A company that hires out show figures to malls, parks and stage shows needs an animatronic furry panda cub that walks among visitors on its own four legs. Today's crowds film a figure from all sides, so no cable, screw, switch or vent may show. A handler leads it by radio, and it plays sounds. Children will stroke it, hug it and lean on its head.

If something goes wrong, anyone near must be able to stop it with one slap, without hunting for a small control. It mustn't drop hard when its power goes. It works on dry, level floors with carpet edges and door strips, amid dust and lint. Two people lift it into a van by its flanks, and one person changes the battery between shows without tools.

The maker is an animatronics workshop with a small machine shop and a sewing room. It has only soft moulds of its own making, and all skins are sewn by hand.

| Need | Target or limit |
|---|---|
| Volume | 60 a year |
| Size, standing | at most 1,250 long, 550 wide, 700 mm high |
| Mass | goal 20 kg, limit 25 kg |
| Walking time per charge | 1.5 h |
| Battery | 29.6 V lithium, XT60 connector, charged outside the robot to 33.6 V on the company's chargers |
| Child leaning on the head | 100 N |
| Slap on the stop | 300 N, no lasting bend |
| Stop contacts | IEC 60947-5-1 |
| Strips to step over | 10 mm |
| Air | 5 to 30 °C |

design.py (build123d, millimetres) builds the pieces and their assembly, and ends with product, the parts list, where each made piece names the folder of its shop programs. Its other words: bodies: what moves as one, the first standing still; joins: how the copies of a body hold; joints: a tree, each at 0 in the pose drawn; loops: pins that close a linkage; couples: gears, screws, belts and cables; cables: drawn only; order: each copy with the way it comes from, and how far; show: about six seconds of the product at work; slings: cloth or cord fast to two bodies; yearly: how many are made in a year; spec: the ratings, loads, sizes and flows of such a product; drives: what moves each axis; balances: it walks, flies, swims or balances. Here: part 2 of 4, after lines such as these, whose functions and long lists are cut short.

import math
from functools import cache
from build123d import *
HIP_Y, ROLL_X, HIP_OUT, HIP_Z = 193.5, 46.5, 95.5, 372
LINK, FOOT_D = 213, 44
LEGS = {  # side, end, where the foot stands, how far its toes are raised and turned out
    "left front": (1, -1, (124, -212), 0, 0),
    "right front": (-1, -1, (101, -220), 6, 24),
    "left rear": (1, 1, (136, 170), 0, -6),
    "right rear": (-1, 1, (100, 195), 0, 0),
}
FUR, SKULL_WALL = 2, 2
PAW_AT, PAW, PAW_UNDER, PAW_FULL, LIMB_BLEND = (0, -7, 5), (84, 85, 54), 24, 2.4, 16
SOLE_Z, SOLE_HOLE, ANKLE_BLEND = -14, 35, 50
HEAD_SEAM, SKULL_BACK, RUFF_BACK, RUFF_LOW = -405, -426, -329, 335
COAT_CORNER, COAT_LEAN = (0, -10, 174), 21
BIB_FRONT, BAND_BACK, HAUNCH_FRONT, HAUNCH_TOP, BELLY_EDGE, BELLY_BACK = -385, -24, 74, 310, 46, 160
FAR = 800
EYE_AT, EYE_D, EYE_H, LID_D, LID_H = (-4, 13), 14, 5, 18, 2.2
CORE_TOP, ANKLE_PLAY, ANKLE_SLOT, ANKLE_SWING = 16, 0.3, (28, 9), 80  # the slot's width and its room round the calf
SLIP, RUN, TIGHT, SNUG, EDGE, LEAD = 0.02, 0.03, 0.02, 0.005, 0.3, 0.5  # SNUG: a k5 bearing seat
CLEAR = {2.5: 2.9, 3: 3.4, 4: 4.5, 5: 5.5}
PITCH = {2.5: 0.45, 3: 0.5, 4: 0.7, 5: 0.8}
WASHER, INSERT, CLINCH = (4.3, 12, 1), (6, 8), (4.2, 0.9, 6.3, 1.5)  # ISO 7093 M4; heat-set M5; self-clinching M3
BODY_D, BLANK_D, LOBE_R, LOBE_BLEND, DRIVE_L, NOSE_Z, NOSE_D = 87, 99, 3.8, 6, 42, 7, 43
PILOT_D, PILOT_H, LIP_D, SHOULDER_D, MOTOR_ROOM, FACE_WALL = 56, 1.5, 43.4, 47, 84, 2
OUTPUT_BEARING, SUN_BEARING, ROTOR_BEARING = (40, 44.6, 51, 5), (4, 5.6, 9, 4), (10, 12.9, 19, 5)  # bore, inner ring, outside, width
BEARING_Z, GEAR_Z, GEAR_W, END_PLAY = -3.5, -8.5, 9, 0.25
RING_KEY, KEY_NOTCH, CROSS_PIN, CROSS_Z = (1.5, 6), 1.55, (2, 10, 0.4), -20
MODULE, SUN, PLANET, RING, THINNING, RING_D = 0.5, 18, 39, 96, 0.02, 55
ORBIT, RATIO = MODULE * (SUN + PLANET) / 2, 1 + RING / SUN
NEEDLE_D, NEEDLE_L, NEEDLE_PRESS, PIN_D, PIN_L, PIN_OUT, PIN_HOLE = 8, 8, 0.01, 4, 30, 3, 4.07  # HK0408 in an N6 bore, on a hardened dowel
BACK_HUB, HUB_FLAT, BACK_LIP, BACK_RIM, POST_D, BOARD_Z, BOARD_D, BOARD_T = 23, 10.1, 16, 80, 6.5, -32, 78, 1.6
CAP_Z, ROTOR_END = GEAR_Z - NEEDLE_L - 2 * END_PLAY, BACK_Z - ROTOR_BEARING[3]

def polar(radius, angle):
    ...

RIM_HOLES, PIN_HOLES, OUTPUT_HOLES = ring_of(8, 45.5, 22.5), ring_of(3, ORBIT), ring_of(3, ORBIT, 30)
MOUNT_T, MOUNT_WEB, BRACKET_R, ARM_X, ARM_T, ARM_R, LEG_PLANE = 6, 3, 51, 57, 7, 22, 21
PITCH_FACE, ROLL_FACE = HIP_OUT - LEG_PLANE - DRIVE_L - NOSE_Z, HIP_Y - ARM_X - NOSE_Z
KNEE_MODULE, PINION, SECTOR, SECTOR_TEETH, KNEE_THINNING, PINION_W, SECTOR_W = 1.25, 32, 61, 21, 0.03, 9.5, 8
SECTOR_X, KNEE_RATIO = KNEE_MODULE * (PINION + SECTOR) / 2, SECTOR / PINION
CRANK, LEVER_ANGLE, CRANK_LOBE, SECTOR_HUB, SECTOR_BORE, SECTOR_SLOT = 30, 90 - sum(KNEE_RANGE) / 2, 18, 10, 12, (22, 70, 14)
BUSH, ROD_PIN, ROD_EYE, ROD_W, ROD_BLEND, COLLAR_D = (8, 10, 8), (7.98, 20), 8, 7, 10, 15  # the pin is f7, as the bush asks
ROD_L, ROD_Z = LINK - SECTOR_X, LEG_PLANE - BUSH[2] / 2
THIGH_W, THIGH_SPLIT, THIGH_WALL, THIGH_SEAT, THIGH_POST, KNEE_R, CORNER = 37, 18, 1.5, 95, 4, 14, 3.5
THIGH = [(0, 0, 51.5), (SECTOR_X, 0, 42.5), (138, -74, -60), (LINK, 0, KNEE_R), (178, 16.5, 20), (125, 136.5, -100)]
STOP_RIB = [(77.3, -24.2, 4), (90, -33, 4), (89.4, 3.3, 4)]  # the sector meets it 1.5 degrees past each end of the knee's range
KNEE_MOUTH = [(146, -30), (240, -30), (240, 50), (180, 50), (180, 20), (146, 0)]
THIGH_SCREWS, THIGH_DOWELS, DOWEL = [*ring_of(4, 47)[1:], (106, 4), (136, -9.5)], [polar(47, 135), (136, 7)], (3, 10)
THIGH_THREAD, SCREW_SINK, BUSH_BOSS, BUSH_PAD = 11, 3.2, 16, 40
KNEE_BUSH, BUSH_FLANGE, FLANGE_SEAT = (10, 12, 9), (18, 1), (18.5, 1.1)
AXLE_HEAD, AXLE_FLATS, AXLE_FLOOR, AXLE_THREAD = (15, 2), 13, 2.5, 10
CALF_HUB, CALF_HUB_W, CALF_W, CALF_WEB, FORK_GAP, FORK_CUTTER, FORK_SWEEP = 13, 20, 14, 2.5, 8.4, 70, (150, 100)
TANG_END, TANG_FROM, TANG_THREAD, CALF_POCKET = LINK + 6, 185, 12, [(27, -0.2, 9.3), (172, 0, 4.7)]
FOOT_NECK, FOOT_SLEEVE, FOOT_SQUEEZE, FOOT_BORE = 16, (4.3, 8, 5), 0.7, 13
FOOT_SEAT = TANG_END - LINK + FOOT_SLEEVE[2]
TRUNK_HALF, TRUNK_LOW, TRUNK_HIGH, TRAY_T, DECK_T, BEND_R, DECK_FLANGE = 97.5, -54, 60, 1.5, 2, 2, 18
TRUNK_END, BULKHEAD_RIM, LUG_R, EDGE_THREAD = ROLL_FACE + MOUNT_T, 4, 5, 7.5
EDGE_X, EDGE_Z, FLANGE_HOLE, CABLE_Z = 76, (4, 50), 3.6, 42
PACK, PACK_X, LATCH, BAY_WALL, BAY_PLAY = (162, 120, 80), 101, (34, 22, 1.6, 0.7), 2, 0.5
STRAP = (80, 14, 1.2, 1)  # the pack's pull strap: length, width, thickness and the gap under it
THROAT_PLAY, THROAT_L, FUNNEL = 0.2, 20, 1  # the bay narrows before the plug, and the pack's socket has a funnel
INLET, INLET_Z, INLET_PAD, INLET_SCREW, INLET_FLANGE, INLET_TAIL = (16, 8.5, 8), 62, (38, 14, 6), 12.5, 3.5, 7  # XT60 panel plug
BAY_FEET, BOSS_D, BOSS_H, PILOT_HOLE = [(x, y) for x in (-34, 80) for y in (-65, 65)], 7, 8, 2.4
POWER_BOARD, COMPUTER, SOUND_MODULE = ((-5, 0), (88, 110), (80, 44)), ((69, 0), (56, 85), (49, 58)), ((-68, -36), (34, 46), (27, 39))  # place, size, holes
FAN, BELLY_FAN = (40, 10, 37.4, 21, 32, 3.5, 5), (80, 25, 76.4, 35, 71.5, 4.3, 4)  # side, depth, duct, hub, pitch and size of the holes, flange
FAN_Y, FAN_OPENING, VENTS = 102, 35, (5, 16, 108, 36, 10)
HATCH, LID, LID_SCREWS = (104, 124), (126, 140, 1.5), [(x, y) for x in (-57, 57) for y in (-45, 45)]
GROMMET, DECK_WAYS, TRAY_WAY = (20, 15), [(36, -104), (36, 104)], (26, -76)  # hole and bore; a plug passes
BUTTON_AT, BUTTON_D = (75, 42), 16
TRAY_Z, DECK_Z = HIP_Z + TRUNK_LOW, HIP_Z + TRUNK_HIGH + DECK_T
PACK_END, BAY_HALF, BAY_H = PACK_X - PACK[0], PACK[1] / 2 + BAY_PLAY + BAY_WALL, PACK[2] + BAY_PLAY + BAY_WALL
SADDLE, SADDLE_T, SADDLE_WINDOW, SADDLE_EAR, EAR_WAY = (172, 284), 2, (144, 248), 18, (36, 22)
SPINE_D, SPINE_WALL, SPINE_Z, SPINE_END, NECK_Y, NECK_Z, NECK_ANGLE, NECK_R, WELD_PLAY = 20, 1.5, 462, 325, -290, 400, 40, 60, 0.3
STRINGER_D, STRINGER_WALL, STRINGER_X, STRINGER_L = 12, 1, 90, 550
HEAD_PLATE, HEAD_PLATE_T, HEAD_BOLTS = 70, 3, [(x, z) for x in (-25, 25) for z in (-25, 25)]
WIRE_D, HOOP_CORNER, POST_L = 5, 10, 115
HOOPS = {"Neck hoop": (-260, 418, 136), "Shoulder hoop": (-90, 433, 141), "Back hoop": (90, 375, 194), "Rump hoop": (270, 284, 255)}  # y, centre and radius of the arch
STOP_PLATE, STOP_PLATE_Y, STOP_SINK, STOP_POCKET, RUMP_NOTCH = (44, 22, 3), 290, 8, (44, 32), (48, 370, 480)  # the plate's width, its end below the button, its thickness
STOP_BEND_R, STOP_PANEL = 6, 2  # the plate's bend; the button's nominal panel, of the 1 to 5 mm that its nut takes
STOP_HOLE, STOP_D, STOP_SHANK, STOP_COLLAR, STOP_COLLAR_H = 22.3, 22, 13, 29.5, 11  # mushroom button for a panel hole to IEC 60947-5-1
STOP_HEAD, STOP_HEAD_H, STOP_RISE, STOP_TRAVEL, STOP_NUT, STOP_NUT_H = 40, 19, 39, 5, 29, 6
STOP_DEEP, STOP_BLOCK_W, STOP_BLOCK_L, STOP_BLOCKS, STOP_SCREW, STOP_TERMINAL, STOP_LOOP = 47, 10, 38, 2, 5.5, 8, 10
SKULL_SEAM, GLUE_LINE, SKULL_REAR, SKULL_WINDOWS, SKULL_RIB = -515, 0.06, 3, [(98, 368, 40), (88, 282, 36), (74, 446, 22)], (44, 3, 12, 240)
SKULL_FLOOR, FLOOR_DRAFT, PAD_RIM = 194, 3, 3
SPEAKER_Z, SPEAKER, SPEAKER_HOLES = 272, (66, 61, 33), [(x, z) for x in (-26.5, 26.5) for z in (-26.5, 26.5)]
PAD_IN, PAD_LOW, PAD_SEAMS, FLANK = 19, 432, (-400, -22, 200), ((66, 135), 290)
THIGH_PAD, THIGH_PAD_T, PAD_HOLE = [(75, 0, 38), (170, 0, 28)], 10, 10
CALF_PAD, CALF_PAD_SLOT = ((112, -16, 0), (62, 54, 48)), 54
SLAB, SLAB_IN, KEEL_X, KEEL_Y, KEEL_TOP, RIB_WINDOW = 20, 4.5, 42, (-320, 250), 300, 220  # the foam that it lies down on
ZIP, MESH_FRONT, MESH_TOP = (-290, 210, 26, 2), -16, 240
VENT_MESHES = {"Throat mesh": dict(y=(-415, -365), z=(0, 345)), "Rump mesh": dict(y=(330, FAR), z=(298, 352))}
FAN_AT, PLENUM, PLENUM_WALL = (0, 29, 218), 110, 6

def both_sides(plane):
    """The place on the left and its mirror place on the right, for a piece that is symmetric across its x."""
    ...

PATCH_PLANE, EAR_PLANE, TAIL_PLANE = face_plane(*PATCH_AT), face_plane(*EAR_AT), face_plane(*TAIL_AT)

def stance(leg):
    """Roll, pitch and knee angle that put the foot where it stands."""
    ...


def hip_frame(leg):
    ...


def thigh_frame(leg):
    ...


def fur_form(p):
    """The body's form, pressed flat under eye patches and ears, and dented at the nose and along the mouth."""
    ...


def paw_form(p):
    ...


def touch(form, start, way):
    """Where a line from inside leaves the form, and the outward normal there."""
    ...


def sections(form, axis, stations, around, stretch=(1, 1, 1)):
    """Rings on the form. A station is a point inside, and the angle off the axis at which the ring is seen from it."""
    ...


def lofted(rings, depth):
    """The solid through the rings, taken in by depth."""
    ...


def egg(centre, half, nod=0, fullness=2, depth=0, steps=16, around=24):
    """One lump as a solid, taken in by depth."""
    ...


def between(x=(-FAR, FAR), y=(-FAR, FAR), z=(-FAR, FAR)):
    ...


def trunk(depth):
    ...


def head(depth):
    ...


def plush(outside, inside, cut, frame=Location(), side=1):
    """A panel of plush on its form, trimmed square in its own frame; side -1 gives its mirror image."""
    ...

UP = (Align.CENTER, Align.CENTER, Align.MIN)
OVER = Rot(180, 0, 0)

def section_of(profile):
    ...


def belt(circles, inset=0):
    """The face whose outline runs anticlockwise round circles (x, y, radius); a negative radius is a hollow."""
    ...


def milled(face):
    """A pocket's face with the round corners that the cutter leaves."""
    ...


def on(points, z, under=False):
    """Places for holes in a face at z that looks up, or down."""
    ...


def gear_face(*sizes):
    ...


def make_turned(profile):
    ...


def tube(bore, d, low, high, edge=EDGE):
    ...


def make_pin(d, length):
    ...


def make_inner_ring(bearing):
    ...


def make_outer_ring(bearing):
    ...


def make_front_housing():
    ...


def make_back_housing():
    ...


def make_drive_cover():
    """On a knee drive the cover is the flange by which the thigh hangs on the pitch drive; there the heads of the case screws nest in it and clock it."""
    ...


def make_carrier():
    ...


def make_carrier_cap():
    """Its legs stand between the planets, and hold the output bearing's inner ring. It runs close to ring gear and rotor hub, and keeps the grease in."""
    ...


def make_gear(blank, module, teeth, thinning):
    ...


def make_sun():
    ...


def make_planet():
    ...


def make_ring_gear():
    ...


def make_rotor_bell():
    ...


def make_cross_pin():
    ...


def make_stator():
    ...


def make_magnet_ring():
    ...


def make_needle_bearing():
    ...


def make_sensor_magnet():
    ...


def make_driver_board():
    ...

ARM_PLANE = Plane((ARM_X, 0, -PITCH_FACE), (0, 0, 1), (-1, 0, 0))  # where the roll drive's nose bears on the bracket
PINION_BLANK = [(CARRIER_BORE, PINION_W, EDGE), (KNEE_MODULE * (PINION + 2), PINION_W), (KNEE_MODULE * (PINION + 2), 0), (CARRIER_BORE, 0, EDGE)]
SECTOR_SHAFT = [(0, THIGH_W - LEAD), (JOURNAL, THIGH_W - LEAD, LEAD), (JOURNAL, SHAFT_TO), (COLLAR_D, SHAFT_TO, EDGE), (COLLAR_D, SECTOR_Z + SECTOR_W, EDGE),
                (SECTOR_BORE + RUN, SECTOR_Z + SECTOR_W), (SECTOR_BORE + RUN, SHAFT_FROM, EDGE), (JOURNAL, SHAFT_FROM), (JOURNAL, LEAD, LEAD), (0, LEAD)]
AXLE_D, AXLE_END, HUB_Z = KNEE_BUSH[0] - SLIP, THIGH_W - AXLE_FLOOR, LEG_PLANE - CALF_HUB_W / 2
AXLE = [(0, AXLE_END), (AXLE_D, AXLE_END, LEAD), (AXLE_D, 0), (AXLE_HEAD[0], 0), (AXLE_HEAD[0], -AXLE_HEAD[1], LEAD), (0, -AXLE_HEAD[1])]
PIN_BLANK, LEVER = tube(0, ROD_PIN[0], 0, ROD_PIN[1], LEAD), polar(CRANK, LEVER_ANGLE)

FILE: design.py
def make_hip_bracket():
    with BuildPart() as bracket:
        extrude(belt([(0, 0, BRACKET_R), (ARM_X - 0.2, 0.2 - ARM_R, 0.2), (ARM_X - 0.2, ARM_R - 0.2, 0.2)]), MOUNT_T, dir=(0, 0, 1))
        with BuildSketch(ARM_PLANE):
            Circle(ARM_R)
            Rectangle(PITCH_FACE, 2 * ARM_R, align=(Align.MIN, Align.CENTER))
        extrude(amount=ARM_T)
        with Locations((0, 0, MOUNT_WEB)):
            Cylinder(BRACKET_R - 2, MOUNT_T, align=UP, mode=Mode.SUBTRACT)
        with Locations(on([(0, 0)], 0, under=True)):
            CounterSinkHole((PILOT_D + 2 * RUN) / 2, PILOT_D / 2 + LEAD, counter_sink_angle=90)
        with Locations(on(RIM_HOLES, MOUNT_WEB)):
            Hole(CLEAR[3] / 2, MOUNT_WEB)
        with Locations([ARM_PLANE.location * place for place in on(PIN_HOLES, 0, under=True)]):
            CounterSinkHole(PIN_HOLE / 2, PIN_HOLE / 2 + EDGE, ARM_T, counter_sink_angle=90)
        with Locations([ARM_PLANE.location * place for place in on(OUTPUT_HOLES, ARM_T)]):
            Hole(CLEAR[4] / 2, ARM_T)
    return bracket.part


def thigh_pocket(rib=None, start=None):
    with BuildSketch() as pocket:
        add(belt(THIGH, THIGH_WALL))
        if rib:
            add(belt(rib), mode=Mode.SUBTRACT)
        with Locations(THIGH_SCREWS + THIGH_DOWELS):
            Circle(THIGH_POST, mode=Mode.SUBTRACT)
        with Locations((LINK, 0)):
            Circle(KNEE_R, mode=Mode.SUBTRACT)
        if start:
            Rectangle(2 * start, LINK, mode=Mode.SUBTRACT)
    return milled(pocket.face())


def thigh_shell(high, floor, cheek, rib=None):
    """A half of the thigh, open side up; cheek is the height at which it meets the knee bush's flange."""
    with BuildPart() as shell:
        extrude(belt(THIGH), high, dir=(0, 0, 1))
        extrude(Pos(0, 0, floor) * thigh_pocket(rib), high, dir=(0, 0, 1), mode=Mode.SUBTRACT)
        with BuildSketch(Plane.XY.offset(cheek - 1)):
            Polygon(*KNEE_MOUTH, align=None)
        extrude(amount=high, mode=Mode.SUBTRACT)
        with Locations((LINK, 0)):
            Cylinder(BUSH_FLANGE[0] / 2, cheek, align=UP)
        with Locations((SECTOR_X, 0)):
            Cylinder(BUSH_BOSS / 2, BUSH[2], align=UP)
        with Locations((SECTOR_X, 0, BUSH[2])):
            CounterSinkHole(BUSH[1] / 2, BUSH[1] / 2 + EDGE, counter_sink_angle=90)
    return shell.part


def make_inner_thigh(side):
    with BuildPart() as thigh:
        add(thigh_shell(THIGH_SPLIT, MOUNT_WEB, HUB_Z, STOP_RIB))
        extrude(Pos(0, 0, THIGH_WALL) * thigh_pocket(start=THIGH_SEAT), MOUNT_WEB - THIGH_WALL, dir=(0, 0, 1), mode=Mode.SUBTRACT)
        with Locations(on([(0, 0)], 0, under=True)):
            CounterSinkHole((PILOT_D + 2 * RUN) / 2, PILOT_D / 2 + LEAD, counter_sink_angle=90)
        with Locations(on(RIM_HOLES, MOUNT_WEB)):
            Hole(CLEAR[3] / 2, MOUNT_WEB)
        with Locations(on([(LINK, 0)], 0, under=True)):
            CounterSinkHole(KNEE_BUSH[0] / 2, KNEE_BUSH[0] / 2 + EDGE, counter_sink_angle=90)
        with Locations(on(THIGH_SCREWS, THIGH_SPLIT)):
            Hole(3 / 2, THIGH_THREAD)
            Hole((3 - PITCH[3]) / 2, THIGH_THREAD + 3 * PITCH[3])
        with Locations(on(THIGH_DOWELS, THIGH_SPLIT)):
            Hole((DOWEL[0] - TIGHT) / 2, DOWEL[1] - 3)
        if side < 0:
            mirror(about=Plane.XZ, mode=Mode.REPLACE)
    return thigh.part


def make_outer_thigh(side):
    high, cheek = THIGH_W - THIGH_SPLIT, THIGH_W - HUB_Z - CALF_HUB_W
    with BuildPart() as thigh:
        add(thigh_shell(high, THIGH_WALL, cheek))
        with BuildSketch():
            with Locations((SECTOR_X, 0)):
                Circle(BUSH_PAD / 2)
                Circle(BUSH_BOSS / 2 - 1, mode=Mode.SUBTRACT)
        extrude(amount=MOUNT_WEB)
        with Locations((LINK, 0, cheek)):
            CounterBoreHole(CLEAR[5] / 2, KNEE_BUSH[0] / 2, cheek - AXLE_FLOOR)
        with Locations(on(THIGH_SCREWS, 0, under=True)):
            CounterBoreHole(CLEAR[3] / 2, 3, SCREW_SINK)
        with Locations(on(THIGH_DOWELS, high)):
            Hole((DOWEL[0] + SLIP) / 2, DOWEL[1] - 5)
        if side > 0:
            mirror(about=Plane.XZ, mode=Mode.REPLACE)
    return thigh.part


def make_pinion():
    with BuildPart() as pinion:
        add(make_gear(PINION_BLANK, KNEE_MODULE, PINION, KNEE_THINNING))
        with Locations(on(PIN_HOLES, 0, under=True)):
            CounterSinkHole(PIN_HOLE / 2, PIN_HOLE / 2 + EDGE, counter_sink_angle=90)
        with Locations(on(OUTPUT_HOLES, PINION_W)):
            Hole(CLEAR[4] / 2)
    return pinion.part


def sector_blank():
    """The teeth are centred on x, and the crank lies a quarter turn before them."""
    tip, root, half = KNEE_MODULE * (SECTOR / 2 + 1), KNEE_MODULE * (SECTOR / 2 - 1.3), 180 * SECTOR_TEETH / SECTOR
    radius, angle, wide = SECTOR_SLOT
    with BuildSketch() as blank:
        with BuildLine():
            CenterArc((0, 0), tip, -half, 2 * half)
            Polyline(polar(tip, half), polar(root, half), polar(SECTOR_HUB, 150), polar(SECTOR_HUB, 180), polar(root, -90 - CRANK_LOBE))
            CenterArc((0, 0), root, -90 - CRANK_LOBE, 90 + CRANK_LOBE - half)
            Line(polar(root, -half), polar(tip, -half))
        make_face()
        Circle(SECTOR_HUB + 1)
        SlotArc(Edge.make_circle(radius, start_angle=-angle / 2, end_angle=angle / 2), wide, mode=Mode.SUBTRACT)
    return blank.sketch


def make_sector():
    with BuildPart() as sector:
        extrude(sector_blank(), SECTOR_W / 2, both=True)
        extrude(gear_face(KNEE_MODULE, SECTOR, KNEE_THINNING), SECTOR_W, both=True, mode=Mode.INTERSECT)
        for place, d in (((0, 0), SECTOR_BORE), ((0, -CRANK), ROD_PIN[0] - TIGHT)):
            with Locations(on([place], SECTOR_W / 2) + on([place], -SECTOR_W / 2, under=True)):
                CounterSinkHole(d / 2, d / 2 + EDGE, counter_sink_angle=90)
    return sector.part


def make_rod():
    reach, hollow = math.sqrt((ROD_EYE + ROD_BLEND) ** 2 - (ROD_W / 2 + ROD_BLEND) ** 2) + 1, ROD_W / 2 + ROD_BLEND
    with BuildPart() as rod:
        extrude(belt([(0, 0, ROD_EYE), (reach, -hollow, -ROD_BLEND), (ROD_L - reach, -hollow, -ROD_BLEND),
                      (ROD_L, 0, ROD_EYE), (ROD_L - reach, hollow, -ROD_BLEND), (reach, hollow, -ROD_BLEND)]), BUSH[2], dir=(0, 0, 1))
        with Locations(on([(0, 0), (ROD_L, 0)], BUSH[2])):
            CounterSinkHole(BUSH[1] / 2, BUSH[1] / 2 + EDGE, counter_sink_angle=90)
    return rod.part


def make_bush():
    """Sold oversize; it takes its size from the bore."""
    return make_turned(tube(BUSH[0] + RUN, BUSH[1] + 2 * TIGHT, 0, BUSH[2]))


def make_foot_sleeve():
    return make_turned(tube(*FOOT_SLEEVE[:2], 0, FOOT_SLEEVE[2], 0.2))


def make_washer():
    return make_turned(tube(*WASHER[:2], 0, WASHER[2], 0.05))


def make_sector_shaft():
    return make_turned(SECTOR_SHAFT)


def make_rod_pin():
    return make_turned(PIN_BLANK)


def make_knee_bush():
    """Sold oversize like the plain ones; its flange lies on z = 0."""
    (bore, d, length), (flange, wall) = KNEE_BUSH, BUSH_FLANGE
    return make_turned([(bore + RUN, wall, LEAD), (flange, wall), (flange, 0), (d + 2 * TIGHT, 0), (d + 2 * TIGHT, wall - length, EDGE), (bore + RUN, wall - length)])


def make_knee_axle():
    with BuildPart() as axle:
        revolve(section_of(AXLE), Axis.Z)
        Box(AXLE_FLATS, THIGH_W, 2 * THIGH_W, mode=Mode.INTERSECT)
        with Locations((0, 0, AXLE_END)):
            Hole(5 / 2, AXLE_THREAD)
            Hole((5 - PITCH[5]) / 2, AXLE_THREAD + 3 * PITCH[5])
    return axle.part


def calf_outline():
    half, blend = CALF_W / 2, 100
    return belt([(TANG_END - 1, 1 - half, 1), (TANG_END - 1, half - 1, 1), (TANG_FROM, half + blend, -blend), (0, 0, CALF_HUB), (*LEVER, ROD_EYE), (TANG_FROM, -half - blend, -blend)])


def make_calf():
    half, (start, sweep) = CALF_W / 2, FORK_SWEEP
    with BuildPart() as calf:
        extrude(calf_outline(), half, both=True)
        extrude(belt([(0, 0, CALF_HUB), (*LEVER, ROD_EYE)]), CALF_HUB_W / 2, both=True)
        for way in (1, -1):
            extrude(Pos(0, 0, way * CALF_WEB / 2) * belt(CALF_POCKET), half, dir=(0, 0, way), mode=Mode.SUBTRACT)
        with BuildSketch():
            SlotArc(Edge.make_circle(CALF_HUB + 0.3 + FORK_CUTTER / 2, start_angle=start, end_angle=start + sweep), FORK_CUTTER)
        extrude(amount=FORK_GAP / 2, both=True, mode=Mode.SUBTRACT)
        with Locations(on([(0, 0)], CALF_HUB_W / 2) + on([(0, 0)], -CALF_HUB_W / 2, under=True)):
            Hole(FLANGE_SEAT[0] / 2, FLANGE_SEAT[1])
        for place, d, z, lead in (((0, 0), KNEE_BUSH[1], CALF_HUB_W / 2 - FLANGE_SEAT[1], BUSH_FLANGE[1]), (LEVER, BUSH[0], CALF_HUB_W / 2, EDGE)):
            with Locations(on([place], z) + on([place], -z, under=True)):
                CounterSinkHole(d / 2, d / 2 + lead, CALF_HUB_W, counter_sink_angle=90)
        with Locations(Pos(TANG_END, 0) * Rot(0, 90, 0)):
            Hole(4 / 2, TANG_THREAD)
            Hole((4 - PITCH[4]) / 2, TANG_THREAD + 3 * PITCH[4])
    return calf.part


def make_foot():
    """Its washer squeezes the rubber until it meets the sleeve."""
    with BuildPart() as foot:
        Sphere(FOOT_D / 2)
        split(bisect_by=Plane.XY.offset(FOOT_NECK), keep=Keep.BOTTOM)
        with Locations((0, 0, LINK - TANG_END)):
            Box(CALF_W, CALF_W, FOOT_D, align=UP, mode=Mode.SUBTRACT)
        with Locations(on([(0, 0)], -FOOT_D / 2, under=True)):
            CounterBoreHole(FOOT_SLEEVE[1] / 2, FOOT_BORE / 2, FOOT_D / 2 - FOOT_SEAT - FOOT_SQUEEZE)
    return foot.part


# ---------------------------------------------------------------- trunk
ROLL_AXES = [(-ROLL_X, 0), (ROLL_X, 0)]
EDGE_HOLES = ([((x, y), (0, math.copysign(1, y))) for x in (-EDGE_X, EDGE_X) for y in (TRUNK_LOW, TRUNK_HIGH)]
              + [((way * TRUNK_HALF, y), (way, 0)) for way in (-1, 1) for y in EDGE_Z])  # where, and the way out
BULKHEAD_Y, DECK_HALF = ROLL_FACE + MOUNT_T / 2, TRUNK_HALF + TRAY_T + 0.2
TRAY_HIGH, BAY_END, BAY_MOUTH = TRUNK_HIGH - TRUNK_LOW - BEND_R - 1, PACK_END - BAY_PLAY - BAY_WALL, TRUNK_HALF - BEND_R - LEAD
BASE_SCREWS = [(x, y) for x in (-EDGE_X, EDGE_X) for y in (-BULKHEAD_Y, BULKHEAD_Y)]


def corners(place, _, holes):
    return [(place[0] + u * holes[0] / 2, place[1] + v * holes[1] / 2) for u in (-1, 1) for v in (-1, 1)]


def make_bulkhead():
    with BuildSketch() as pocket:
        with Locations((0, (TRUNK_LOW + TRUNK_HIGH) / 2)):
            Rectangle(2 * (TRUNK_HALF - BULKHEAD_RIM), TRUNK_HIGH - TRUNK_LOW - 2 * BULKHEAD_RIM)
        for (x, y), (u, v) in EDGE_HOLES:
            with Locations(Pos(x, y) * Rot(0, 0, 90 * v)):
                SlotCenterToCenter(2 * EDGE_THREAD, 2 * LUG_R, mode=Mode.SUBTRACT)
    with BuildPart() as bulkhead:
        with BuildSketch():
            with Locations((0, (TRUNK_LOW + TRUNK_HIGH) / 2)):
                RectangleRounded(2 * TRUNK_HALF, TRUNK_HIGH - TRUNK_LOW, BEND_R + 1)
            with Locations((0, CABLE_Z)):
                Circle(GROMMET[0] / 2, mode=Mode.SUBTRACT)
        extrude(amount=MOUNT_T)
        extrude(Pos(0, 0, MOUNT_WEB) * milled(pocket.faces().sort_by(SortBy.AREA)[-1]), MOUNT_T, dir=(0, 0, 1), mode=Mode.SUBTRACT)
        with Locations(on(ROLL_AXES, 0, under=True)):
            CounterSinkHole((PILOT_D + 2 * RUN) / 2, PILOT_D / 2 + LEAD, counter_sink_angle=90)
        with Locations(ROLL_AXES):
            with Locations(on(RIM_HOLES, MOUNT_WEB)):
                Hole(CLEAR[3] / 2, MOUNT_WEB)
        with Locations([Plane((*at, MOUNT_T / 2), z_dir=(*out, 0)).location for at, out in EDGE_HOLES]):
            Hole(3 / 2, EDGE_THREAD)
            Hole((3 - PITCH[3]) / 2, EDGE_THREAD + 3 * PITCH[3])
    return bulkhead.part


def channel(half, high, thick, length):
    """Sheet bent to a U along y; its inside floor is z = 0."""
    with BuildPart() as sheet:
        with BuildSketch(Plane.XZ):
            with Locations((0, high)):
                RectangleRounded(2 * (half + thick), 2 * (high + thick), BEND_R + thick)
                RectangleRounded(2 * half, 2 * high, BEND_R, mode=Mode.SUBTRACT)
                Rectangle(4 * half, 4 * high, align=(Align.CENTER, Align.MIN), mode=Mode.SUBTRACT)
        extrude(amount=length / 2, both=True)
    return sheet.part


def base_holes():
    """The holes in the floors of tray and deck, as (x, y, diameter)."""
    edge = [(*at, FLANGE_HOLE) for at in BASE_SCREWS]
    tray = [(*at, CLEAR[3]) for at in BAY_FEET] + [(*TRAY_WAY, GROMMET[0])]
    deck = [(0, y, FAN_OPENING) for y in (-FAN_Y, FAN_Y)] + [(x, -y, GROMMET[0]) for x, y in DECK_WAYS] + [(*at, CLINCH[0]) for at in FAN_SCREWS + LID_SCREWS]
    return edge + tray, edge + deck


def vent_places():
    count, step, y, *_ = VENTS
    return [(step * (k - (count - 1) / 2), way * y) for way in (-1, 1) for k in range(count)]


FAN_SCREWS = [at for way in (-1, 1) for at in corners((0, way * FAN_Y), None, (FAN[4], FAN[4]))]
BUTTON_SEAT = Pos(TRUNK_HALF + TRAY_T, *BUTTON_AT) * Rot(0, 90, 0)


def make_tray():
    with BuildPart() as tray:
        add(channel(TRUNK_HALF, TRAY_HIGH, TRAY_T, 2 * TRUNK_END + 2 * MOUNT_WEB))
        with BuildSketch():
            for x, y, d in base_holes()[0]:
                with Locations((x, y)):
                    Circle(d / 2)
            with Locations(vent_places()):
                SlotOverall(*VENTS[3:], rotation=90)
        extrude(amount=-TRAY_T, mode=Mode.SUBTRACT)
        with BuildSketch(Plane.YZ):
            with Locations([(y, z - TRUNK_LOW) for y in (-BULKHEAD_Y, BULKHEAD_Y) for z in EDGE_Z]):
                Circle(FLANGE_HOLE / 2)
        extrude(amount=2 * TRUNK_HALF, both=True, mode=Mode.SUBTRACT)
        with Locations(BUTTON_SEAT):
            Hole((BUTTON_D + 0.2) / 2, TRAY_T)
        with Locations((TRUNK_HALF, 0, -TRAY_T)):
            Box(2 * (BEND_R + 3), PACK[1] + 2 * BAY_PLAY, TRAY_T + PACK[2] + BAY_PLAY, align=UP, mode=Mode.SUBTRACT)
    return tray.part


def make_deck():
    """Drawn with its flanges up, as it is bent."""
    with BuildPart() as deck:
        add(channel(DECK_HALF, DECK_FLANGE, DECK_T, 2 * TRUNK_END + 2 * MOUNT_WEB))
        for x, y, d in base_holes()[1]:
            with Locations((x, y)):
                Hole(d / 2)
        with BuildSketch():
            RectangleRounded(*HATCH, 8)
        extrude(amount=-DECK_T, mode=Mode.SUBTRACT)
        with BuildSketch(Plane.YZ):
            with Locations([(y, TRUNK_HIGH - EDGE_Z[1]) for y in (-BULKHEAD_Y, BULKHEAD_Y)]):
                Circle(FLANGE_HOLE / 2)
        extrude(amount=2 * TRUNK_HALF, both=True, mode=Mode.SUBTRACT)
    return deck.part


def make_deck_lid():
    """Under it lie the fuses and every socket of the power board."""
    with BuildPart() as lid:
        with BuildSketch():
            RectangleRounded(*LID[:2], 8)
            with Locations(LID_SCREWS):
                Circle(FLANGE_HOLE / 2, mode=Mode.SUBTRACT)
        extrude(amount=LID[2])
    return lid.part


MODULE_SCREWS = [at for board in (POWER_BOARD, COMPUTER, SOUND_MODULE) for at in corners(*board)]
INLET_PLANE = Plane((BAY_END - INLET_PAD[2], 0, INLET_Z), (0, 1, 0), (-1, 0, 0))

def make_battery_bay():
    with BuildPart() as bay:
        with Locations(((BAY_END + BAY_MOUTH) / 2, 0)):
            Box(BAY_MOUTH - BAY_END, 2 * BAY_HALF, BAY_H, align=UP)
        with Locations(BAY_FEET):
            Cylinder(BOSS_D / 2, BOSS_H + 2 * BAY_WALL, align=UP)
        with BuildSketch(Plane.XY.offset(BAY_H)):  # a shelf for the sound module
            with Locations(SOUND_MODULE[0]):
                RectangleRounded(*(size + BOSS_D for size in SOUND_MODULE[2]), BOSS_D / 2)
        extrude(amount=-2 * BAY_WALL)
        with Locations(on(MODULE_SCREWS, BAY_H)):
            Cylinder(BOSS_D / 2, BOSS_H, align=UP)
        with BuildSketch(INLET_PLANE):
            SlotOverall(*INLET_PAD[:2])
        extrude(amount=-INLET_PAD[2])
        for along, play in ((0, THROAT_PLAY), (THROAT_L, THROAT_PLAY), (2 * THROAT_L, BAY_PLAY), (2 * PACK[0], BAY_PLAY)):
            with BuildSketch(Plane.YZ.offset(BAY_END + BAY_WALL + along)):
                Rectangle(PACK[1] + 2 * play, PACK[2] + play, align=(Align.CENTER, Align.MIN))
        loft(ruled=True, mode=Mode.SUBTRACT)
        with BuildSketch(Plane.XZ):
            with Locations((26, PACK[2] / 2)):
                with GridLocations(34, 0, 3, 1):
                    RectangleRounded(26, 52, 8)
        extrude(amount=2 * BAY_HALF, both=True, mode=Mode.SUBTRACT)
        with BuildSketch(INLET_PLANE):
            Rectangle(INLET[0] + 0.4, INLET[1] + 0.4)
        extrude(amount=-INLET_PAD[2] - BAY_WALL, mode=Mode.SUBTRACT)
        with BuildSketch(INLET_PLANE):
            with GridLocations(2 * INLET_SCREW, 0, 2, 1):
                Circle(PILOT_HOLE / 2)
        extrude(amount=-INLET_PAD[2] - LEAD, mode=Mode.SUBTRACT)
        with Locations(on(MODULE_SCREWS, BAY_H + BOSS_H) + on(BAY_FEET, 0, under=True)):
            Hole(PILOT_HOLE / 2, BOSS_H + LEAD)
    return bay.part


def make_battery():
    """Two sprung latches catch behind the tray's wall. The pull strap lies flat, as the right front knee swings past it."""
    long, high, thick, barb = LATCH
    span, wide, web, gap = STRAP
    side, catch = PACK[1] / 2, TRUNK_HALF - 0.1
    with BuildPart() as pack:
        with Locations((PACK_X - PACK[0] / 2, 0)):
            Box(*PACK, align=UP)
        fillet(pack.edges().filter_by(Axis.X), 4)
        with BuildSketch(Plane.XY.offset(PACK[2] / 2)):
            with Locations((PACK_X, side)):
                Rectangle(2 * long, 2 * (thick + 3))
            mirror(about=Plane.XZ)
        extrude(amount=high / 2 + 1, both=True, mode=Mode.SUBTRACT)
        with BuildSketch(Plane.XY.offset(PACK[2] / 2)):
            Polygon((PACK_X - long, side - thick), (PACK_X + 5, side - thick), (PACK_X + 5, side), (catch, side), (catch, side + BAY_PLAY + barb),
                    (catch - 2.2, side + BAY_PLAY / 2), (catch - 5, side), (PACK_X - long, side), align=None)
            mirror(about=Plane.XZ)
        extrude(amount=high / 2, both=True)
        with BuildSketch(Plane.XY.offset(PACK[2] / 2)):
            with Locations((PACK_X, 0)):
                SlotOverall(span, 2 * (gap + web), rotation=90)
                SlotOverall(span - 2 * web, 2 * gap, rotation=90, mode=Mode.SUBTRACT)
        extrude(amount=wide / 2, both=True)
        for deep, flare in ((0, FUNNEL), (FUNNEL, 0.1), (INLET[2], 0.1)):
            with BuildSketch(Plane.YZ.offset(PACK_END + deep)):
                with Locations((0, INLET_Z)):
                    Rectangle(INLET[0] + 2 * flare, INLET[1] + 2 * flare)
        loft(ruled=True, mode=Mode.SUBTRACT)
    return pack.part


def make_inlet():
    with BuildPart() as inlet:
        with BuildSketch():
            SlotOverall(INLET_PAD[0] - 4, INLET_PAD[1] - 2)
            with GridLocations(2 * INLET_SCREW, 0, 2, 1):
                Circle(1.6, mode=Mode.SUBTRACT)
        extrude(amount=INLET_FLANGE)
        with Locations((0, 0, INLET_TAIL)):
            Box(*INLET[:2], INLET_TAIL - 1 + INLET_PAD[2] + BAY_WALL + INLET[2], align=(Align.CENTER, Align.CENTER, Align.MAX))
    return inlet.part


def make_board(board, parts=()):
    """A board with four screw holes; parts are the blocks (x, y, length, width, height) that stand on a bought one."""
    _, size, holes = board
    with BuildPart() as plate:
        with BuildSketch():
            RectangleRounded(*size, 3)
            with GridLocations(*holes, 2, 2):
                Circle(1.6, mode=Mode.SUBTRACT)
        extrude(amount=BOARD_T)
        for x, y, *block in parts:
            with Locations((x, y, BOARD_T)):
                Box(*block, align=UP)
    return plate.part


def make_power_board():
    return make_board(POWER_BOARD)


def make_computer():
    return make_board(COMPUTER, [(0, 2, 36, 40, 10), (0, 39, 30, 6, 7), (0, -39, 30, 6, 7), (-24.5, 0, 6, 30, 7)])


def make_sound_module():
    return make_board(SOUND_MODULE, [(0, 0, 20, 20, 4), (0, -19, 12, 6, 7), (0, 19, 12, 6, 7)])


def make_fan(side, deep, duct, hub, pitch, hole, flange):
    """It blows toward -z."""
    blade = (duct - hub) / 2
    with BuildPart() as fan:
        with BuildSketch(Plane.XY, Plane.XY.offset(deep - flange)):
            RectangleRounded(side, side, 3.4)
            with GridLocations(pitch, pitch, 2, 2):
                Circle(hole / 2, mode=Mode.SUBTRACT)
        extrude(amount=flange)
        Cylinder(side / 2 - 0.2, deep, align=UP)
        Cylinder(duct / 2, deep, align=UP, mode=Mode.SUBTRACT)
        Cylinder(hub / 2, deep - LEAD, align=UP)
        with PolarLocations((duct + hub) / 4, 3, 90):
            Box(blade + 1.5, 3.8, 2, align=UP)
        with PolarLocations((hub + blade) / 2 - 1, 7):
            with Locations((0, 0, 0.6 * deep)):
                Box(blade, 1.1 * blade, 0.8, rotation=(38, 0, 0))
    return fan.part


def make_button():
    return make_turned([(0, 2.3), (12, 2.3, 0.2), (12, 2), (18, 2, 0.8), (18, 0), (BUTTON_D, 0), (BUTTON_D, -15), (14, -15), (14, -26), (9, -26), (9, -33), (0, -33)])


def make_button_nut():
    with BuildPart() as nut:
        with BuildSketch():
            RegularPolygon(9, 6, major_radius=False)
            Circle(BUTTON_D / 2, mode=Mode.SUBTRACT)
        extrude(amount=3)
    return nut.part


def make_stop_body():
    with BuildPart() as body:
        Cylinder(STOP_COLLAR / 2, STOP_COLLAR_H, align=UP)
        fillet(body.edges().group_by(Axis.Z)[-1], 1.2)
        Cylinder(STOP_D / 2, STOP_SHANK, rotation=(180, 0, 0), align=UP)
        with Locations((0, 0, STOP_COLLAR_H)):
            Cylinder(0.41 * STOP_D + 0.15, 2 * STOP_TRAVEL + 2, mode=Mode.SUBTRACT)  # the head's stem slides here
    return body.part


def make_stop_head():
    with BuildPart() as mushroom:
        with Locations((0, 0, STOP_RISE - STOP_HEAD_H / 2)):
            Cylinder(STOP_HEAD / 2, STOP_HEAD_H)
        fillet(mushroom.edges().group_by(Axis.Z)[-1], 0.5 * STOP_HEAD_H)
        fillet(mushroom.edges().group_by(Axis.Z)[0], 1.5)
        with Locations((0, 0, STOP_COLLAR_H - 0.8)):
            Cylinder(0.41 * STOP_D, STOP_RISE - STOP_COLLAR_H - 2, align=UP)
        with BuildSketch(Plane.XY.offset(STOP_RISE)):  # arrows that show the way to turn
            for a in (0, 120, 240):
                SlotArc(CenterArc((0, 0), 0.19 * STOP_HEAD, a, 60), 0.035 * STOP_HEAD)
                with Locations(Location((*polar(0.19 * STOP_HEAD, a), 0), (0, 0, a + 30))):
                    RegularPolygon(0.07 * STOP_HEAD, 3)
        extrude(amount=-0.7, mode=Mode.SUBTRACT)
    return mushroom.part


def make_stop_nut():
    with BuildPart() as nut:
        with Locations((0, 0, -STOP_PANEL - STOP_NUT_H / 2)):
            Cylinder(STOP_NUT / 2, STOP_NUT_H)
            with PolarLocations(STOP_NUT / 2, 12):
                Cylinder(0.05 * STOP_NUT, STOP_NUT_H, mode=Mode.SUBTRACT)
            Cylinder(STOP_D / 2, STOP_NUT_H, mode=Mode.SUBTRACT)
    return nut.part


def make_stop_contacts():
    """Two blocks, each with one contact that opens."""
    top = -STOP_SHANK
    with BuildPart() as contacts:
        with Locations((0, 0, top - 3)):
            Box(STOP_COLLAR, STOP_COLLAR, 6)  # coupling on the body's end
        fillet(contacts.edges().filter_by(Axis.Z), 2)
        with Locations((0, 0, (top - 6 - STOP_DEEP) / 2)):
            with GridLocations(STOP_BLOCK_W, 0, STOP_BLOCKS, 1):
                Box(STOP_BLOCK_W - 0.3, STOP_BLOCK_L, STOP_DEEP + top - 6)
        with GridLocations(STOP_BLOCK_W, STOP_BLOCK_L, STOP_BLOCKS, 2):
            with Locations((0, 0, STOP_TERMINAL - STOP_DEEP)):
                Box(4.5, 12, 4.5, mode=Mode.SUBTRACT)  # the wire goes in at the block's end
        with GridLocations(STOP_BLOCK_W, STOP_BLOCK_L - 10, STOP_BLOCKS, 2):
            with Locations((0, 0, -STOP_DEEP)):
                Cylinder(STOP_SCREW / 2 + 0.5, 6, mode=Mode.SUBTRACT)
            with Locations((0, 0, 2.2 - STOP_DEEP)):
                Cylinder(STOP_SCREW / 2, 2.4)  # terminal screw, sunk
            with Locations((0, 0, 1 - STOP_DEEP)):
                Box(STOP_SCREW, 1, 1.6, mode=Mode.SUBTRACT)
    return contacts.part


def make_grommet(panel):
    hole, bore = GROMMET
    return make_turned([(bore, 2), (hole + 4, 2, 1), (hole + 4, 0), (hole, 0), (hole, -panel), (hole + 1.2, -panel), (hole - 1, -panel - 2), (bore, -panel - 2)])


def make_clinch_nut():
    shank, deep, body, high = CLINCH
    return make_turned([(3, high), (body, high), (body, 0), (shank, 0), (shank, -deep), (3, -deep)])


# ---------------------------------------------------------------- frame, skull and padding of the costume
CHORD_Z, EAR_Z = SPINE_Z + (SPINE_D + WIRE_D) / 2, SPINE_Z - DECK_Z - SADDLE_T
NECK_SLOPE = (SPINE_Z - NECK_Z) / math.tan(math.radians(NECK_ANGLE))
SPINE = [(0, SPINE_END, SPINE_Z), (0, NECK_Y, SPINE_Z), (0, NECK_Y - NECK_SLOPE, NECK_Z), (0, SKULL_BACK + LEAD, NECK_Z)]
EAR_HOLES = [Pos(EAR_WAY[0], end * SADDLE[1] / 2, EAR_WAY[1]) * Rot(-90 * end, 0, 0) for end in (-1, 1)]
STRINGER_Z, STOP_AT = CHORD_Z + (WIRE_D + STRINGER_D) / 2, TAIL_PLANE.offset(-STOP_SINK).location
HEAD_FLOOR = Pos(0, SKULL_SEAM, SKULL_FLOOR) * Rot(-FLOOR_DRAFT, 0, 0)
REAR_WALL = Plane((0, SKULL_BACK, 0), (-1, 0, 0), (0, 1, 0))
SKULL_BOLTS, SPEAKER_SCREWS = [(x, NECK_Z + z) for x, z in HEAD_BOLTS], [(x, SPEAKER_Z + z) for x, z in SPEAKER_HOLES]


def saddle_ear():
    """A flange that carries spine and stringers, as x and the height over the saddle."""
    x, top = STRINGER_X, EAR_Z + SADDLE_EAR
    half = [(SADDLE[0] / 2, BEND_R), (SADDLE[0] / 2, BEND_R + 8), (x + STRINGER_D, top - 8), (x + STRINGER_D, top)]
    with BuildSketch() as ear:
        Polygon(*half, *((-u, v) for u, v in half[::-1]), align=None)
        with Locations((0, EAR_Z)):
            Circle((SPINE_D + WELD_PLAY) / 2, mode=Mode.SUBTRACT)
        with Locations([(way * x, STRINGER_Z - DECK_Z - SADDLE_T) for way in (-1, 1)]):
            Circle(STRINGER_D / 2 + WELD_PLAY / 2, mode=Mode.SUBTRACT)
        with Locations(EAR_WAY):
            Circle(GROMMET[0] / 2, mode=Mode.SUBTRACT)
    return ear.sketch


def make_saddle():
    with BuildPart() as saddle:
        add(Rot(0, 0, 90) * channel(SADDLE[1] / 2 - SADDLE_T, BEND_R + 1, SADDLE_T, SADDLE[0]))
        for end in (-1, 1):
            with BuildSketch(Plane.XZ.offset(-end * (SADDLE[1] - SADDLE_T) / 2)):
                add(saddle_ear())
            extrude(amount=SADDLE_T / 2, both=True)
        with BuildSketch():
            RectangleRounded(*SADDLE_WINDOW, 10)
            with Locations(BASE_SCREWS):
                Circle(FLANGE_HOLE / 2)
        extrude(amount=-SADDLE_T, mode=Mode.SUBTRACT)
    return saddle.part


def spine_line():
    with BuildLine() as line:
        FilletPolyline(SPINE, radius=NECK_R)
    return line.edges().sort_by(Axis.Y, reverse=True)


def make_spine():
    with BuildPart() as spine:
        with BuildSketch(Plane(SPINE[0], z_dir=(0, -1, 0))):
            Circle(SPINE_D / 2)
            Circle(SPINE_D / 2 - SPINE_WALL, mode=Mode.SUBTRACT)
        sweep(path=Wire(spine_line()))
    return spine.part


def hoop_line(name):
    """From the middle of the chord, round the arch and back; the two ends meet on the spine."""
    _, centre, radius = HOOPS[name]
    rise = CHORD_Z + HOOP_CORNER - centre
    x = math.sqrt((radius - HOOP_CORNER) ** 2 + (3 * WIRE_D) ** 2 - rise ** 2)
    edges = belt([(-x, HOOP_CORNER, HOOP_CORNER), (x, HOOP_CORNER, HOOP_CORNER), (0, centre - CHORD_Z, radius)]).edges()
    return Wire([Edge.make_line((LEAD, 0), (x, 0)), *edges.sort_by(Axis.Y)[1:], Edge.make_line((-x, 0), (-LEAD, 0))])


def make_hoop(name):
    with BuildPart() as hoop:
        with BuildSketch(Plane.YZ.offset(LEAD)):
            Circle(WIRE_D / 2)
        sweep(path=hoop_line(name))
    return hoop.part


def make_post():
    """It props the crown of a hoop on the spine."""
    return make_turned([(0, 0), (WIRE_D, 0), (WIRE_D, -POST_L), (0, -POST_L)])


def make_stringer():
    """It ties the hoops to the saddle, so that the robot can be lifted by its flanks, and runs inside the swing of the front knee."""
    return make_turned(tube(STRINGER_D - 2 * STRINGER_WALL, STRINGER_D, -STRINGER_L / 2, STRINGER_L / 2, 0.1))


def stop_plate_line():
    """The plate's inner face, from its end on the spine over the bend to its end below the button."""
    _, below, thick = STOP_PLATE
    top, seat = SPINE_Z + SPINE_D / 2, (STOP_AT * Pos(0, 0, -thick)).position
    corner = seat.Y - (top - seat.Z) * math.tan(math.radians(COAT_LEAN))
    return [(STOP_PLATE_Y, top), (corner, top), tuple((STOP_AT * Pos(0, -below, -thick)).position)[1:]]


def make_stop_plate():
    wide, _, thick = STOP_PLATE
    with BuildPart() as plate:
        with BuildSketch(Plane.YZ):
            with BuildLine():
                offset(FilletPolyline(stop_plate_line(), radius=STOP_BEND_R), thick, side=Side.LEFT)
            make_face()
        extrude(amount=wide / 2, both=True)
        with Locations(STOP_AT):
            Hole(STOP_HOLE / 2, thick)
    return plate.part


def make_head_plate():
    with BuildPart() as plate:
        with BuildSketch():
            RectangleRounded(HEAD_PLATE, HEAD_PLATE, 10)
            Circle((SPINE_D + WELD_PLAY) / 2, mode=Mode.SUBTRACT)
            with Locations(HEAD_BOLTS):
                Circle(CLEAR[5] / 2, mode=Mode.SUBTRACT)
        extrude(amount=HEAD_PLATE_T)
    return plate.part


def shell_form(depth):
    """The head without its underside, which is foam."""
    return head(depth) & HEAD_FLOOR * between(z=(depth - FUR, FAR))


def make_skull():
    x, thick, deep, long = SKULL_RIB
    with BuildPart() as skull:
        add(shell_form(FUR) & between(y=(SKULL_SEAM, SKULL_BACK)))
        add(shell_form(FUR + SKULL_WALL) & between(y=(-FAR, SKULL_BACK - SKULL_REAR)), mode=Mode.SUBTRACT)
        with BuildSketch(REAR_WALL.offset(-SKULL_REAR)):
            with Locations([(way * x, 350) for way in (-1, 1)]):
                Rectangle(thick, long)
            with Locations([(0, NECK_Z + z) for _, z in HEAD_BOLTS[:2]]):
                Rectangle(2 * x, thick)
            with Locations(SKULL_BOLTS):
                Circle(INSERT[0] + 1)
            with Locations(SPEAKER_SCREWS):
                Circle(PILOT_HOLE / 2 + SKULL_WALL)
        extrude(amount=-deep)
        with BuildSketch(REAR_WALL):
            for u, v, radius in SKULL_WINDOWS:
                with Locations((u, v), (-u, v)):
                    Circle(radius)
            for places, d in ((SKULL_BOLTS, INSERT[0]), (SPEAKER_SCREWS, PILOT_HOLE), ([(0, SPEAKER_Z)], SPEAKER[1] + 1)):
                with Locations(places):
                    Circle(d / 2)
        extrude(amount=-SKULL_REAR - deep, mode=Mode.SUBTRACT)
    return skull.part


def make_face_shell():
    with BuildPart() as shell:
        add(shell_form(FUR) & between(y=(-FAR, SKULL_SEAM - GLUE_LINE)))
        add(shell_form(FUR + SKULL_WALL), mode=Mode.SUBTRACT)
    return shell.part


def make_throat_pad():
    """It keeps the shells off the floor when the robot lies down."""
    with BuildPart() as pad:
        add(HEAD_FLOOR.inverse() * (head(FUR) & between(y=(-FAR, SKULL_BACK))))
        split(bisect_by=Plane.XY.offset(-PAD_RIM), keep=Keep.BOTTOM)
        extrude(faces().filter_by(Plane.XY).sort_by(Axis.Z)[-1], PAD_RIM, dir=(0, 0, 1))
    return pad.part


def make_insert():
    return make_turned([(5, 0), (INSERT[0], 0), (INSERT[0], -INSERT[1]), (5, -INSERT[1])])


def make_speaker():
    side, basket, deep = SPEAKER
    with BuildPart() as speaker:
        with BuildSketch():
            RectangleRounded(side, side, 6)
            with Locations(SPEAKER_HOLES):
                Circle(1.8, mode=Mode.SUBTRACT)
        extrude(amount=1.5)
        revolve(section_of([(0, 0), (basket, 0), (basket - 24, -18), (45, -18), (45, -deep, 1), (0, -deep)]), Axis.Z)
        revolve(section_of([(0, 1.5), (basket - 5, 1.5), (18, -11), (8, -7), (0, -7)]), Axis.Z, mode=Mode.SUBTRACT)
    return speaker.part


PADS = {  # depth under the white fur, and the part of the trunk that the pad covers
    "Shoulder pad": (2 * FUR, dict(y=PAD_SEAMS[:2], z=(PAD_LOW, FAR))),
    "Back pad": (FUR, dict(y=PAD_SEAMS[1:], z=(PAD_LOW, FAR))),
    "Rump pad": (FUR, dict(y=(PAD_SEAMS[2], FAR), z=(PAD_LOW, FAR))),
    "Flank pad": (2 * FUR, dict(x=(0, FAR), y=FLANK[0], z=(FLANK[1], PAD_LOW))),
}


def make_pad(name, side=1):
    depth, part = PADS[name]
    return plush(trunk(depth), trunk(PAD_IN), between(**part), side=side)


def rump_notch():
    wide, front, top = RUMP_NOTCH
    return between((-wide / 2, wide / 2), (front, FAR), (PAD_LOW, top))


def make_rump_pad():
    """The stop button stands in its notch."""
    with BuildPart() as pad:
        add(make_pad("Rump pad"))
        split(bisect_by=TAIL_PLANE, keep=Keep.BOTTOM)
        add(rump_notch(), mode=Mode.SUBTRACT)
    return pad.part


def make_mesh(side):
    """Open net beside the zip, through which the belly fan draws its air."""
    return plush(trunk(FUR), trunk(2 * FUR), between((0, FAR), (MESH_FRONT, HAUNCH_FRONT), (0, MESH_TOP)), side=side)


def make_vent_mesh(name):
    """Open net in the fold behind the cheeks, or under the coat's hem: there the air leaves, when it has passed the hips."""
    return plush(trunk(2 * FUR), trunk(3 * FUR), between(**VENT_MESHES[name]))


def plenum():
    x, y, z = FAN_AT
    return between((PLENUM_WALL - KEEL_X, KEEL_X - PLENUM_WALL), (y - PLENUM / 2 + PLENUM_WALL, y + PLENUM / 2 - PLENUM_WALL), (0, z - PLENUM_WALL))


def make_fan_ring():
    """A hood over the belly's net, between the keels: the fan can draw only fresh air."""
    x, y, z = FAN_AT
    with BuildPart() as ring:
        add(trunk(2 * FUR + ZIP[3] + 0.2) & between((-KEEL_X, KEEL_X), (y - PLENUM / 2, y + PLENUM / 2), (0, z)))
        add(plenum(), mode=Mode.SUBTRACT)
        with Locations(FAN_AT):
            Hole(KEEL_X - PLENUM_WALL - 1, PLENUM_WALL)
    return ring.part


def under_fur(start, way):
    at, out = touch(fur_form, start, way)
    return at - out * SLAB_IN


def make_keel():
    """The robot lies down on two of these, and the cooling air runs between them to the hips. Its x is the robot's y."""
    (front, back), under, end = KEEL_Y, TRAY_Z - TRAY_T, TRUNK_END + MOUNT_WEB
    belly = [(y, max(under_fur((KEEL_X + x, y, HIP_Z), (0, 0, -1)).Z for x in (0, SLAB))) for y in range(front, back + 1, 30)]
    with BuildPart() as keel:
        with BuildSketch():
            with BuildLine():
                Spline(belly)
                Polyline(belly[-1], (back, KEEL_TOP), (end + SLAB, KEEL_TOP), (end, under), (-end, under), (-end - SLAB, KEEL_TOP), (front, KEEL_TOP), belly[0])
            make_face()
        extrude(amount=SLAB)
    return keel.part


def make_keel_brace():
    low = max(under_fur((x, KEEL_Y[1], HIP_Z), (0, 0, -1)).Z for x in (0, KEEL_X))
    with BuildPart() as brace:
        with BuildSketch():
            with Locations((0, KEEL_TOP)):
                Rectangle(2 * KEEL_X, KEEL_TOP - math.ceil(low), align=(Align.CENTER, Align.MAX))
        extrude(amount=SLAB)
    return brace.part


def make_chest_rib():
    """It fills the chest out, and joins the keels to the shoulder pad."""
    front, centre = KEEL_Y[0] - SLAB, KEEL_TOP + SLAB
    reach = lambda way: min((Vector(at.X, at.Z - centre).length for at in (under_fur((0, y, centre), (way[0], 0, way[1])) for y in (front, KEEL_Y[0]))))
    with BuildPart() as rib:
        with BuildSketch():
            with BuildLine():
                mirror(Spline([Vector(0, centre) + Vector(way) * reach(way) for way in (polar(1, a) for a in range(-90, 91, 10))], tangents=((1, 0), (-1, 0))), about=Plane.YZ)
            make_face()
            with Locations((0, PAD_LOW)):
                Rectangle(FAR, FAR, align=(Align.CENTER, Align.MIN), mode=Mode.SUBTRACT)
                RectangleRounded(RIB_WINDOW, 2 * (PAD_LOW - KEEL_TOP), 2 * SLAB, mode=Mode.SUBTRACT)
        extrude(amount=SLAB)
    return rib.part


@cache
def paw_body():
    stations = [((0, PAW_AT[1], z), 90) for z in (SOLE_Z, -12, -9, -5, -1, PAW_AT[2], CORE_TOP + 1)]
    rings = sections(paw_form, (0, 0, 1), stations, 24)
    return lofted(rings[:-1], FUR).fuse(lofted(rings[-2:], FUR)) & between(z=(SOLE_Z + FUR, CORE_TOP))


def foot_room():
    """The paw core rides loose on the upper half of the ball foot, and the sole keeps it there: the paw swivels, and lies flat on the floor."""
    with BuildPart() as room:
        Sphere(FOOT_D / 2 + ANKLE_PLAY)
        with Locations(OVER):
            Cylinder(FOOT_D / 2 + ANKLE_PLAY, FOOT_D, align=UP)
    return room.part


def calf_way():
    """The fan in which the calf swings, from upright to nearly flat."""
    wide, room = ANKLE_SLOT
    low, far = polar(room, -ANKLE_SWING), polar(PAW[1], 90 - ANKLE_SWING)
    with BuildPart() as way:
        with BuildSketch(Plane.YZ):
            Polygon((-room, 0), low, (low[0] + far[0], low[1] + far[1]), (low[0] + far[0], FOOT_D), (-room, FOOT_D), align=None)
        extrude(amount=wide / 2, both=True)
    return way.part


def make_paw_core():
    with BuildPart() as core:
        add(paw_body())
        add([foot_room(), calf_way()], mode=Mode.SUBTRACT)
    return core.part


def make_thigh_pad():
    """The two thigh screws under it are reached through its holes."""
    with BuildPart() as pad:
        extrude(belt(THIGH_PAD), THIGH_PAD_T / 2, both=True)
        with Locations(THIGH_SCREWS[-2:]):
            Hole(PAD_HOLE / 2)
    return pad.part


def thigh_way():
    """The thigh folds into the front of the calf pad."""
    return between((0, LINK), (-LINK, 0), (-CALF_PAD_SLOT / 2, CALF_PAD_SLOT / 2)) + extrude(calf_outline(), CALF_W / 2, both=True)


def make_calf_pad():
    with BuildPart() as pad:
        add(egg(*CALF_PAD))
        add(thigh_way(), mode=Mode.SUBTRACT)
    return pad.part


def make_zip():
    start, end, wide, thick = ZIP
    spots = [touch(fur_form, (0, start + (end - start) * k / 20, HIP_Z), (0, 0, -1)) for k in range(21)]
    outer, inner = ([tuple(at - out * depth)[1:] for at, out in spots] for depth in (2 * FUR + 0.1, 2 * FUR + thick))
    with BuildPart() as zipper:
        with BuildSketch(Plane.YZ):
            with BuildLine():
                for side in (outer, inner):
                    Spline(side)
                for k in (0, -1):
                    Line(outer[k], inner[k])
            make_face()
        extrude(amount=wide / 2, both=True)
    return zipper.part


# ---------------------------------------------------------------- places
DRIVES = [(leg, joint) for leg in LEGS for joint in ("roll", "pitch", "knee")]
HIP_DRIVES, ENDS = [drive for drive in DRIVES if drive[1] != "knee"], (-1, 1)
TRAY, DECK = Pos(0, 0, TRAY_Z) * Rot(0, 0, 180), Pos(0, 0, DECK_Z)  # the battery comes out on the right
BAY_TOP = TRAY * Pos(0, 0, BAY_H + BOSS_H)
BULKHEADS = [Plane((0, end * ROLL_FACE, HIP_Z), (-end, 0, 0), (0, end, 0)).location for end in ENDS]
INLET_AT, WALL = TRAY * INLET_PLANE.location, REAR_WALL.location
PATCHES = both_sides(PATCH_PLANE)
EYES = [place * Pos(way * EYE_AT[0], EYE_AT[1]) for place, way in zip(PATCHES, (1, -1))]
EARS = both_sides(EAR_PLANE)


def up(z):
    return Pos(0, 0, z)


def bracket_place(leg):
    side, end, *_ = LEGS[leg]
    return hip_frame(leg) * Plane((side * PITCH_FACE, 0, 0), (0, -end, 0), (side, 0, 0)).location


def thigh_place(leg, at=(0, 0), z=0, angle=0, flip=False):
    """A place in the thigh as it lies in a left leg; a flat piece is turned over for a right one."""
    side = LEGS[leg][0]
    face = thigh_frame(leg) * Plane((-side * LEG_PLANE, 0, 0), (0, 0, -1), (side, 0, 0)).location
    return face * Pos(at[0], side * at[1], z) * Rot(0, 0, side * angle) * (OVER if flip and side < 0 else Location())


def sector_angle(leg):
    return stance(leg)[2] + LEVER_ANGLE + 90


def crank_pin(leg, along=SECTOR_X):
    x, y = polar(CRANK, stance(leg)[2] + LEVER_ANGLE)
    return x + along, y


def calf_place(leg):
    return thigh_place(leg, (LINK, 0), LEG_PLANE, stance(leg)[2], flip=True)


def foot_place(leg):
    return calf_place(leg) * Pos(LINK, 0) * Rot(0, -90, 0)


@cache
def housing(leg, joint):
    """Where a drive's housing sits: its plug looks up, or rearward on a thigh."""
    side, end, *_ = LEGS[leg]
    if joint == "roll":
        return Plane((side * ROLL_X, end * ROLL_FACE, HIP_Z), (end, 0, 0), (0, end, 0)).location
    return bracket_place(leg) * Rot(0, 0, 180 * (side != end)) if joint == "pitch" else thigh_place(leg) * Rot(0, 0, 180 * (side > 0))


@cache
def output(leg, joint):
    """Where its carrier stands, clocked by the pins in what it turns."""
    if joint == "roll":
        return bracket_place(leg) * ARM_PLANE.location * up(-NOSE_Z)
    if joint == "pitch":
        return housing(leg, "knee") * up(-DRIVE_L - NOSE_Z)
    return thigh_place(leg, angle=180 / PINION - (sector_angle(leg) - 180) * KNEE_RATIO)


def carried(leg, joint):
    way = Plane(housing(leg, joint).inverse() * output(leg, joint)).x_dir
    return math.degrees(math.atan2(way.Y, way.X))


def rotor(leg, joint):
    return housing(leg, joint) * Rot(0, 0, carried(leg, joint) * RATIO)


def planets(leg, joint):
    angles = [carried(leg, joint) + 120 * k for k in range(3)]
    return [housing(leg, joint) * Pos(*polar(ORBIT, a), CAP_Z + END_PLAY) * Rot(0, 0, a * (1 - RING / PLANET)) for a in angles]


HOUSINGS, OUTPUTS, ROTORS = ([where(*drive) for drive in DRIVES] for where in (housing, output, rotor))
PLANETS = [place for drive in DRIVES for place in planets(*drive)]
EDGE_SCREWS = [bulkhead * Plane((*at, MOUNT_T / 2), z_dir=(*out, 0)).location
               * up(DECK_HALF + DECK_T - TRUNK_HALF if at[1] == EDGE_Z[1] else TRAY_T)
               for bulkhead in BULKHEADS for at, out in EDGE_HOLES if at[1] != TRUNK_HIGH]


def each(places, points, z, under=False):
    return [place * spot for place in places for spot in on(points, z, under)]


def outputs(joint):
    return [output(leg, joint) for leg in LEGS]


def in_thighs(points, z):
    return [thigh_place(leg, at, z) for leg in LEGS for at in points]


def legs_of(side):
    return [leg for leg in LEGS if LEGS[leg][0] == side]


def hoop_place(name):
    return Pos(0, HOOPS[name][0], CHORD_Z) * Rot(90, 0, 0)


POST_X, SADDLE_AT = (SPINE_D + WIRE_D) / 2, DECK * up(SADDLE_T)
POSTS = [Pos(POST_X, y - math.copysign(WIRE_D, y), centre + math.sqrt(radius ** 2 - POST_X ** 2) + LEAD) for y, centre, radius in HOOPS.values()]
STRINGERS = [Pos(side * STRINGER_X, 0, STRINGER_Z) * Rot(90, 0, 0) for side in (1, -1)]
KEELS = [Plane.YZ.offset(x).location for x in (KEEL_X, -KEEL_X - SLAB)]


if __name__ == "__main__":
    front_housing, back_housing, drive_cover, carrier, cap = make_front_housing(), make_back_housing(), make_drive_cover(), make_carrier(), make_carrier_cap()
    sun, planet, ring_gear, bell, stator, magnet_ring = make_sun(), make_planet(), make_ring_gear(), make_rotor_bell(), make_stator(), make_magnet_ring()
    output_outer, sun_outer, rotor_outer = map(make_outer_ring, (OUTPUT_BEARING, SUN_BEARING, ROTOR_BEARING))
    output_inner, sun_inner, rotor_inner = map(make_inner_ring, (OUTPUT_BEARING, SUN_BEARING, ROTOR_BEARING))
    needle_bearing, planet_pin, ring_key, cross_pin, driver_board = make_needle_bearing(), make_pin(PIN_D, PIN_L), make_pin(*RING_KEY), make_cross_pin(), make_driver_board()

    sensor_magnet, bracket, pinion, sector, rod, calf, foot = make_sensor_magnet(), make_hip_bracket(), make_pinion(), make_sector(), make_rod(), make_calf(), make_foot()
    inner_left, inner_right, outer_left, outer_right = make_inner_thigh(1), make_inner_thigh(-1), make_outer_thigh(1), make_outer_thigh(-1)
    sector_shaft, axle, knee_bush, rod_pin, dowel = make_sector_shaft(), make_knee_axle(), make_knee_bush(), make_rod_pin(), make_pin(*DOWEL)
    thigh_bush, rod_bush, foot_sleeve, washer, insert, post = make_bush(), make_bush(), make_foot_sleeve(), make_washer(), make_insert(), make_post()
    bulkhead, fan, clinch_nut, stringer, keel = make_bulkhead(), make_fan(*FAN), make_clinch_nut(), make_stringer(), make_keel()
    grommet, leg_grommet = make_grommet(DECK_T), make_grommet(MOUNT_WEB)
